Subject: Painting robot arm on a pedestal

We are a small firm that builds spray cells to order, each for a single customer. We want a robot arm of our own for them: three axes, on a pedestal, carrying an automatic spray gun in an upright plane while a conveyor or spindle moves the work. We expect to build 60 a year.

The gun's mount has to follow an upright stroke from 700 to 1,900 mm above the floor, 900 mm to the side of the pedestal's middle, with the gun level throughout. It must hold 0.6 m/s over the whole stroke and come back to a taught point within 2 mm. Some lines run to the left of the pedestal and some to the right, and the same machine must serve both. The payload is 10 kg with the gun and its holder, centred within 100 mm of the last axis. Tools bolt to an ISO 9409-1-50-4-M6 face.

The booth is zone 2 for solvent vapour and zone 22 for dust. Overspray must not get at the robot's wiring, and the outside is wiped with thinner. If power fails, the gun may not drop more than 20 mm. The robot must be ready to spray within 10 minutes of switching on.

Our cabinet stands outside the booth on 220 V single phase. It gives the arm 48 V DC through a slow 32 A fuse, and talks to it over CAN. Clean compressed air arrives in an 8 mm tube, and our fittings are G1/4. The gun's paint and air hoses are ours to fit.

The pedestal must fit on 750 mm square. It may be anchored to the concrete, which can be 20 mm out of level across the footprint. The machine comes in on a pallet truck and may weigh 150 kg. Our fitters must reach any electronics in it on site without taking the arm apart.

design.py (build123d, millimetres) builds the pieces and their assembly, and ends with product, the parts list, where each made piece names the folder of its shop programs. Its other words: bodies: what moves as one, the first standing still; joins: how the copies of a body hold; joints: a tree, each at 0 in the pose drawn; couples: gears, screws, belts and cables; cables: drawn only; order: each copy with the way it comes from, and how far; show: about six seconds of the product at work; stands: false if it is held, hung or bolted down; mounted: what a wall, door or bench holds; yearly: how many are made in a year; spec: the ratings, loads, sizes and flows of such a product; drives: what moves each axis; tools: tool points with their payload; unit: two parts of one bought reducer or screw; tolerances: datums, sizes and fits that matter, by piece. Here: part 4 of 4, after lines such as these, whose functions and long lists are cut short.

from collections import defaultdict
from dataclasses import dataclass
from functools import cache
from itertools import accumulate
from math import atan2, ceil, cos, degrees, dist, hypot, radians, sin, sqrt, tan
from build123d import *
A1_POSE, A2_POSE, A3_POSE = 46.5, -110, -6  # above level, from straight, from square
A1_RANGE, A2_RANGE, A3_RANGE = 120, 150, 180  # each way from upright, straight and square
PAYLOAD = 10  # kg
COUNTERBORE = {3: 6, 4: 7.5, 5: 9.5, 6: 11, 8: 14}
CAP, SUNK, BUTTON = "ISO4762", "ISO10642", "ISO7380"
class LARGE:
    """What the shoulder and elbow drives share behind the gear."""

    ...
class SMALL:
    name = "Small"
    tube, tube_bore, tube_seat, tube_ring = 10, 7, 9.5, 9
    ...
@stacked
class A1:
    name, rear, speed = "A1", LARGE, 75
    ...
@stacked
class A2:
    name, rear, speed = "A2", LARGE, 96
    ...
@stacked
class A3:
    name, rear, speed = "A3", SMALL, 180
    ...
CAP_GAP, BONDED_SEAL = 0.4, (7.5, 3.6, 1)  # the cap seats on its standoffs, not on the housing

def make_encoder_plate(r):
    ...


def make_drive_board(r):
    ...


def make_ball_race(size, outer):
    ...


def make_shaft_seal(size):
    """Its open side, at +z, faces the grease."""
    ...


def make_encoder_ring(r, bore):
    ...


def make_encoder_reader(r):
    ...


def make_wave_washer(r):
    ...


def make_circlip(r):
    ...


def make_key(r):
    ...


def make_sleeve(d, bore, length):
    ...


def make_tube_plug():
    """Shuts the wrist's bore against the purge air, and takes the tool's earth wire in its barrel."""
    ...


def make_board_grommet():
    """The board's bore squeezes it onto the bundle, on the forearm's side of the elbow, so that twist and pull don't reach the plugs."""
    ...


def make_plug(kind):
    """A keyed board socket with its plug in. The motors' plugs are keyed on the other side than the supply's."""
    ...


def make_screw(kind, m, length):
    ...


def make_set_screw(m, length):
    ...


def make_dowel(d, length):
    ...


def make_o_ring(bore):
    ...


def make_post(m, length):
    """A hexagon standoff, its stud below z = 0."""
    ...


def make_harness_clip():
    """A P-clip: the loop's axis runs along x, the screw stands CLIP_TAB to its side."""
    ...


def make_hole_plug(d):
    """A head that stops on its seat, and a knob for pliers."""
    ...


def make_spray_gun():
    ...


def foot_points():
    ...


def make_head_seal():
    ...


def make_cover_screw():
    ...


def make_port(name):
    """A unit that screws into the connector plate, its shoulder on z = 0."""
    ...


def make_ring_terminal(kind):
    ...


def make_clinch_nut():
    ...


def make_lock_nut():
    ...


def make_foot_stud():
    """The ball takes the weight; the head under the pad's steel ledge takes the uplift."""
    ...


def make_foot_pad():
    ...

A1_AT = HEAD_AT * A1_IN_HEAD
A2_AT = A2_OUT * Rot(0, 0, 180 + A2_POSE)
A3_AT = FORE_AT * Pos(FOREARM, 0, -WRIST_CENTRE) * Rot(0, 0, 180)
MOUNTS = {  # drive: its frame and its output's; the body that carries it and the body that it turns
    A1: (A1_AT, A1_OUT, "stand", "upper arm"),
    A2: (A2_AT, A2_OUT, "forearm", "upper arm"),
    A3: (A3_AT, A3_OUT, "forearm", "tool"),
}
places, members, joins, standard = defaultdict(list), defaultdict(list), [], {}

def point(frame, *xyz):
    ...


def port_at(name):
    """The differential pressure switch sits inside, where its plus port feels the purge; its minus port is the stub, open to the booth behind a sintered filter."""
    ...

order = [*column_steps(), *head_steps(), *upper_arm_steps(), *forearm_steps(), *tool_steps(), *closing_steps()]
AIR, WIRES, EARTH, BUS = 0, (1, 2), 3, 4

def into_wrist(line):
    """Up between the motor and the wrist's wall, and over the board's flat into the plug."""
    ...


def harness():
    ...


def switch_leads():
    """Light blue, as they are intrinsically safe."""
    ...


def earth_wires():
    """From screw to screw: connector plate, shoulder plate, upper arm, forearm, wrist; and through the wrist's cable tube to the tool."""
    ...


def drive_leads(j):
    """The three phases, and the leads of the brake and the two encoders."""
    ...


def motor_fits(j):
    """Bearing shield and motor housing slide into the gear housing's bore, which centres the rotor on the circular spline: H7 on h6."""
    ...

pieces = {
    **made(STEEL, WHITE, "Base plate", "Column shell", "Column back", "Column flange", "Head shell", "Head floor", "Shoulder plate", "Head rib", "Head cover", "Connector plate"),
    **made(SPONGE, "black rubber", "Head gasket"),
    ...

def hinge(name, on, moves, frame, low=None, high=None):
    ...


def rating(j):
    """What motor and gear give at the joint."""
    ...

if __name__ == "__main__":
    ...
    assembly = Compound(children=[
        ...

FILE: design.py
        *[at * make_key(LARGE) for at in places["Large key"]],  # Large key
        *[at * make_encoder_plate(SMALL) for at in places["Small encoder plate"]],  # Small encoder plate
        *[at * make_drive_board(SMALL) for at in places["Small drive board"]],  # Small drive board
        *[at * make_ball_race(SMALL.bearing, outer=False) for at in places["Small rotor bearing inner ring"]],  # Small rotor bearing inner ring
        *[at * make_ball_race(SMALL.bearing, outer=True) for at in places["Small rotor bearing outer ring"]],  # Small rotor bearing outer ring
        *[at * make_ball_race(SMALL.tube_bearing, outer=False) for at in places["Small tube bearing inner ring"]],  # Small tube bearing inner ring
        *[at * make_ball_race(SMALL.tube_bearing, outer=True) for at in places["Small tube bearing outer ring"]],  # Small tube bearing outer ring
        *[at * make_shaft_seal(SMALL.tube_seal) for at in places["Small tube seal"]],  # Small tube seal
        *[at * make_encoder_ring(SMALL, SMALL.ring_seat) for at in places["Small motor encoder ring"]],  # Small motor encoder ring
        *[at * make_encoder_ring(SMALL, SMALL.tube_ring) for at in places["Small output encoder ring"]],  # Small output encoder ring
        *[at * make_encoder_reader(SMALL) for at in places["Small encoder reader"]],  # Small encoder reader
        *[at * make_wave_washer(SMALL) for at in places["Small wave washer"]],  # Small wave washer
        *[at * make_circlip(SMALL) for at in places["Small circlip"]],  # Small circlip
        *[at * make_key(SMALL) for at in places["Small key"]],  # Small key
        *[at * make_foot_stud() for at in places["Foot stud"]],  # Foot stud
        *[at * make_foot_pad() for at in places["Foot pad"]],  # Foot pad
        *[at * make_lock_nut() for at in places["Lock nut"]],  # Lock nut
        *[at * make_clinch_nut() for at in places["Clinch nut"]],  # Clinch nut
        *[at * make_head_seal() for at in places["Head seal"]],  # Head seal
        *[at * make_sleeve(*BONDED_SEAL) for at in places["Bonded seal"]],  # Bonded seal
        *[at * make_board_grommet() for at in places["Board grommet"]],  # Board grommet
        *[at * make_tube_plug() for at in places["Tube plug"]],  # Tube plug
        *[at * make_port("Power socket") for at in places["Power socket"]],  # Power socket
        *[at * make_port("Signal socket") for at in places["Signal socket"]],  # Signal socket
        *[at * make_port("Switch socket") for at in places["Switch socket"]],  # Switch socket
        *[at * make_port("Purge inlet") for at in places["Purge inlet"]],  # Purge inlet
        *[at * make_port("Pressure switch") for at in places["Pressure switch"]],  # Pressure switch
        *[at * make_port("Exhaust valve") for at in places["Exhaust valve"]],  # Exhaust valve
        *[at * make_plug("Power plug") for at in places["Power plug"]],  # Power plug
        *[at * make_plug("Power angle plug") for at in places["Power angle plug"]],  # Power angle plug
        *[at * make_plug("Motor plug") for at in places["Motor plug"]],  # Motor plug
        *[at * make_plug("Small power plug") for at in places["Small power plug"]],  # Small power plug
        *[at * make_plug("Small motor plug") for at in places["Small motor plug"]],  # Small motor plug
        *[at * make_plug("Bus plug") for at in places["Bus plug"]],  # Bus plug
        *[at * make_plug("Lead plug") for at in places["Lead plug"]],  # Lead plug
        *[at * make_plug("Brake plug") for at in places["Brake plug"]],  # Brake plug
        *[at * make_ring_terminal("Ring terminal") for at in places["Ring terminal"]],  # Ring terminal
        *[at * make_ring_terminal("Ring terminal M4") for at in places["Ring terminal M4"]],  # Ring terminal M4
        *[at * make_ring_terminal("Wrist ring terminal") for at in places["Wrist ring terminal"]],  # Wrist ring terminal
        *[at * make_ring_terminal("Ring terminal M3") for at in places["Ring terminal M3"]],  # Ring terminal M3
        *[at * make_harness_clip() for at in places["Harness clip"]],  # Harness clip
        *[at * make_hole_plug(COUNTERBORE[A1.link[3]]) for at in places["Shoulder plug"]],  # Shoulder plug
        *[at * make_hole_plug(COUNTERBORE[A2.link[3]]) for at in places["Elbow plug"]],  # Elbow plug
        *[at * make_spray_gun() for at in places["Spray gun"]],  # Spray gun
        *[at * make_post(2, 6) for at in places["Standoff M2x6"]],  # Standoff M2x6
        *[at * make_post(2.5, 6) for at in places["Standoff M2.5x6"]],  # Standoff M2.5x6
        *[at * make_post(3, 15) for at in places["Standoff M3x15"]],  # Standoff M3x15
        *[at * make_post(3, 22) for at in places["Standoff M3x22"]],  # Standoff M3x22
        *[at * make_post(4, 10) for at in places["Standoff M4x10"]],  # Standoff M4x10
        *[at * make_post(4, 100) for at in places["Standoff M4x100"]],  # Standoff M4x100
        *[at * make_screw(BUTTON, 3, 8) for at in places["Button screw M3x8"]],  # Button screw M3x8
        *[at * make_cover_screw() for at in places["Shoulder screw"]],  # Shoulder screw
        *[at * make_screw(BUTTON, 4, 12) for at in places["Button screw M4x12"]],  # Button screw M4x12
        *[at * make_screw(CAP, 2, 6) for at in places["Cap screw M2x6"]],  # Cap screw M2x6
        *[at * make_screw(CAP, 2.5, 6) for at in places["Cap screw M2.5x6"]],  # Cap screw M2.5x6
        *[at * make_screw(CAP, 3, 5) for at in places["Cap screw M3x5"]],  # Cap screw M3x5
        *[at * make_screw(CAP, 3, 6) for at in places["Cap screw M3x6"]],  # Cap screw M3x6
        *[at * make_screw(CAP, 3, 10) for at in places["Cap screw M3x10"]],  # Cap screw M3x10
        *[at * make_screw(CAP, 3, 12) for at in places["Cap screw M3x12"]],  # Cap screw M3x12
        *[at * make_screw(CAP, 3, 18) for at in places["Cap screw M3x18"]],  # Cap screw M3x18
        *[at * make_screw(CAP, 3, 20) for at in places["Cap screw M3x20"]],  # Cap screw M3x20
        *[at * make_screw(CAP, 3, 25) for at in places["Cap screw M3x25"]],  # Cap screw M3x25
        *[at * make_screw(CAP, 4, 8) for at in places["Cap screw M4x8"]],  # Cap screw M4x8
        *[at * make_screw(CAP, 4, 12) for at in places["Cap screw M4x12"]],  # Cap screw M4x12
        *[at * make_screw(CAP, 4, 16) for at in places["Cap screw M4x16"]],  # Cap screw M4x16
        *[at * make_screw(CAP, 4, 20) for at in places["Cap screw M4x20"]],  # Cap screw M4x20
        *[at * make_screw(CAP, 4, 30) for at in places["Cap screw M4x30"]],  # Cap screw M4x30
        *[at * make_screw(CAP, 4, 35) for at in places["Cap screw M4x35"]],  # Cap screw M4x35
        *[at * make_screw(CAP, 5, 6) for at in places["Cap screw M5x6"]],  # Cap screw M5x6
        *[at * make_screw(CAP, 5, 14) for at in places["Cap screw M5x14"]],  # Cap screw M5x14
        *[at * make_screw(CAP, 5, 20) for at in places["Cap screw M5x20"]],  # Cap screw M5x20
        *[at * make_screw(CAP, 5, 35) for at in places["Cap screw M5x35"]],  # Cap screw M5x35
        *[at * make_screw(CAP, 6, 14) for at in places["Cap screw M6x14"]],  # Cap screw M6x14
        *[at * make_screw(CAP, 6, 16) for at in places["Cap screw M6x16"]],  # Cap screw M6x16
        *[at * make_screw(CAP, 6, 22) for at in places["Cap screw M6x22"]],  # Cap screw M6x22
        *[at * make_screw(CAP, 6, 40) for at in places["Cap screw M6x40"]],  # Cap screw M6x40
        *[at * make_screw(CAP, 6, 45) for at in places["Cap screw M6x45"]],  # Cap screw M6x45
        *[at * make_screw(CAP, 8, 18) for at in places["Cap screw M8x18"]],  # Cap screw M8x18
        *[at * make_screw(CAP, 8, 20) for at in places["Cap screw M8x20"]],  # Cap screw M8x20
        *[at * make_screw(CAP, 8, 22) for at in places["Cap screw M8x22"]],  # Cap screw M8x22
        *[at * make_screw(SUNK, 4, 12) for at in places["Countersunk screw M4x12"]],  # Countersunk screw M4x12
        *[at * make_screw(SUNK, 4, 18) for at in places["Countersunk screw M4x18"]],  # Countersunk screw M4x18
        *[at * make_screw(SUNK, 5, 14) for at in places["Countersunk screw M5x14"]],  # Countersunk screw M5x14
        *[at * make_screw(SUNK, 6, 16) for at in places["Countersunk screw M6x16"]],  # Countersunk screw M6x16
        *[at * make_set_screw(2, 3) for at in places["Set screw M2x3"]],  # Set screw M2x3
        *[at * make_set_screw(8, 12) for at in places["Set screw M8x12"]],  # Set screw M8x12
        *[at * make_dowel(3, 12) for at in places["Dowel 3x12"]],  # Dowel 3x12
        *[at * make_dowel(4, 10) for at in places["Dowel 4x10"]],  # Dowel 4x10
        *[at * make_dowel(4, 12) for at in places["Dowel 4x12"]],  # Dowel 4x12
        *[at * make_dowel(5, 16) for at in places["Dowel 5x16"]],  # Dowel 5x16
        *[at * make_dowel(6, 12) for at in places["Dowel 6x12"]],  # Dowel 6x12
        *[at * make_dowel(6, 16) for at in places["Dowel 6x16"]],  # Dowel 6x16
        *[at * make_dowel(8, 16) for at in places["Dowel 8x16"]],  # Dowel 8x16
        *[at * make_o_ring(65) for at in places["O-ring 65"]],  # O-ring 65
        *[at * make_o_ring(67) for at in places["O-ring 67"]],  # O-ring 67
        *[at * make_o_ring(74) for at in places["O-ring 74"]],  # O-ring 74
        *[at * make_o_ring(77) for at in places["O-ring 77"]],  # O-ring 77
        *[at * make_o_ring(80) for at in places["O-ring 80"]],  # O-ring 80
        *[at * make_o_ring(90) for at in places["O-ring 90"]],  # O-ring 90
        *[at * make_o_ring(106) for at in places["O-ring 106"]],  # O-ring 106
        *[at * make_o_ring(107) for at in places["O-ring 107"]],  # O-ring 107
        *[at * make_o_ring(114) for at in places["O-ring 114"]],  # O-ring 114
        *[at * make_o_ring(115) for at in places["O-ring 115"]],  # O-ring 115
        *[at * make_o_ring(120) for at in places["O-ring 120"]],  # O-ring 120
        *[at * make_o_ring(132) for at in places["O-ring 132"]],  # O-ring 132
        *[at * make_o_ring(146) for at in places["O-ring 146"]],  # O-ring 146
        *[at * make_o_ring(162) for at in places["O-ring 162"]],  # O-ring 162
    ])

product = {
    "name": "Three-axis painting robot on a pedestal",
    "yearly": 60,
    "pieces": pieces,
    "bodies": {body: members[body] for body in ("stand", "upper arm", "forearm", "tool", "A1 rotor", "A2 rotor", "A3 rotor")},
    # The cap screws of the drives are of class 12.9. Every screw is set with anaerobic locker, which also seals the spigot screws and the wrist's hub screws.
    # Hub and flange grip the output bearing's ring with 940, 380 and 115 N m of friction, and two dowels back that up.
    # Column and head are welded airtight, the rims of the ribs' windows too, and the seams that cross the seat of the head's gasket are dressed flush.
    "joins": joins,
    "tolerances": {piece: fit for j in (A1, A2) for piece, fit in motor_fits(j).items()},
    # The ranges are the controller's. The forearm's plane cuts the column, so the controller also keeps the wrist out of that zone.
    # Two degrees further on, the dog of the A1 or A2 flange meets a buffer on the steel cap's lug. At full speed with 10 kg, A1 brings 40 J and A2 15 J:
    #   the buffers give 9.5 and 4.2 mm, at 19 and 13 kN, with room left to bulge; lug and dog see 450 MPa at most, and the gears stay under their peaks.
    "joints": [
        hinge("A1", "stand", "upper arm", A1_AT, 90 - A1_RANGE - A1_POSE, 90 + A1_RANGE - A1_POSE),
        hinge("A2", "upper arm", "forearm", A2_AT, -A2_RANGE - A2_POSE, A2_RANGE - A2_POSE),
        hinge("A3", "forearm", "tool", A3_AT, -A3_RANGE - A3_POSE, A3_RANGE - A3_POSE),
        *[hinge(f"{j.name} motor", fixed, f"{j.name} rotor", at) for j, (at, _, fixed, _) in MOUNTS.items()],
    ],
    # The cup turns against the wave generator. At the elbow the cup stands still and the housing goes round.
    "couples": [
        {"follows": f"{j.name} motor", "drive": j.name, "ratio": j.ratio if j is A2 else -j.ratio, "between": [f"{j.name} wave generator-1", f"{j.name} flexspline-1"], "unit": True} for j in MOUNTS
    ],
    # With 10 kg and the arm level, A1 holds 263 N m and takes about 500 to reach full speed in a quarter second; A2 holds 81. The drives limit the current to the gears' peaks.
    "drives": [{"joint": j.name, "by": [f"{j.name} stator-1", f"{j.name} rotor-1"], **rating(j), "brake": True} for j in MOUNTS],
    # Paint and air hoses are dressed outside by the installer, from the gun's three ports to his own valves; they are not part of the robot.
    "tools": [{"on": "A3 output flange-1", "at": point(A3_AT, 0, 0, A3.rim0), "payload_kg": PAYLOAD}],
    # Supply: the cabinet (220 V, not part of this design) gives 48 V at the power socket, through a slow 32 A fuse, and holds the braking resistor.
    #   All three axes at full speed take 25 A at their rated torques and 50 A at their peaks. 48 V and 0 V run in 4 mm2 FEP wire to the A1 board and on to the A2 board, and in 1.5 mm2
    #   to the A3 board, which has a 10 A fuse at its inlet. Each board steps 48 V down to 24 V for its brake, 12 V for its gate drivers, 5 V for its encoders and 3.3 V for its controller.
    # Earth: from the power socket's shell into the connector plate, and on from screw to screw, through no board or plug, in wire as thick as the live one beside it:
    #   4 mm2 to the shoulder plate (head, column and base), the upper arm and the forearm; 1.5 mm2 to the wrist.
    #   A wire through the wrist's tube goes on to the tool flange, disc and gun. Earth points and bolted faces are masked from paint, so no bearing lies in any earth path.
    # Motors: A1 17.2 A, A2 10.5 A, A3 4.4 A (30, 21 and 12 A at peak); each from the three-phase bridge on its own board, by three phase leads to the motor plug.
    #   The boards work out the windings' heat from these currents.
    # Brakes: 24 V, 0.5 A at most; each from a fused supply of its own on its board, between a high-side and a low-side switch, by its lead to the two-pole plug under the rim.
    #   They close without power, in about 30 ms: each coil empties into a clamp diode. The controller opens each switch in turn for a millisecond and reads that end of the coil back, so one fault is found before a second can hold a brake open.
    #   To free the arm with the 48 V off, the cabinet's key switch puts a 24 V battery on the release core, which is dead at all other times, and each axis has a hold-to-release button in its return core.
    # Encoders: 5 V, two a joint; each by its own lead to a six-pole plug under the board's rim.
    # Bus cable: CAN, two torque-off lines, the release core and three returns, none over 24 V (a return under 30 while its brake closes), from the signal socket to A1, A2 and A3 in turn; 120 ohms end it on the A3 board.
    #   Each length of it brings the next board's return to pole 6.
    # Stop: the stop button and the gate, at the cabinet, open the torque-off lines, which shut off the gate drivers and both brake switches; then its contactor cuts the 48 V.
    # Purge: 1 bar at the inlet drives 70 l/min through the tube to the wrist, and back through the arm, past the vents of the A1 and A2 motors, to the exhaust valve, at 20 mbar.
    #   The cabinet gives voltage only when the valve's flow switch has been made for 8 minutes, over five times the 88 litres; then it throttles the air, and cuts all voltage if the
    #   pressure switch opens. Each switch has a two-core lead to the switch socket, and an isolating amplifier in the cabinet.
    "cables": harness() + switch_leads() + earth_wires() + [lead for j in MOUNTS for lead in drive_leads(j)],
    # The bundle is of torsion cable for 360 degrees a metre, in a braided sleeve, and is laid without twist at the middle of each range.
    #   Between its grips A1 twists 1.13 m of it, by 106 degrees a metre each way, and A2 0.86 m, by 174.
    # The harness is made up and tested beforehand. Through each joint go the bus plug, then the power plug's poles and the earth terminal one by one, and the bare end of the purge tube last.
    "order": order,  # it is drawn through the tubes and guides, and the slit grommet and the clips are closed on it, before each link goes on
    # It stands by itself when parked, but a stop from peak torque lifts two feet with 1 kN each: each pad is anchored to the floor.
    "stands": False,
    "mounted": [f"Foot pad-{n + 1}" for n in range(len(foot_points()))],
    "show": [
        {"move": {"A1": 18, "A2": 48, "A3": -55}, "seconds": 1.2},
        {"move": {"A1": -42, "A2": 52, "A3": 30}, "seconds": 1.5},
        {"move": {"A1": 20, "A2": 62, "A3": -155}, "seconds": 1.8},
        {"move": {"A1": 0, "A2": 0, "A3": 0}, "seconds": 1.5},
    ],
    "spec": {
        "grams": 124000,
        "volts": 48,  # at the arm; the cabinet takes 220 V
        # The purge, from the tube's open end in the wrist back to the exhaust valve.
        "flows": [{"of": "air", "bar": 0.02, "in": into_wrist(AIR)[0][1], "out": point(port_at("Exhaust valve"), 0, 0, 20), "bore": 4}],
        "mates": [["A3 output flange-1", f"PCD {A3.link[0]}"], ["Connector plate-1", "G1/4"]],
    },
}
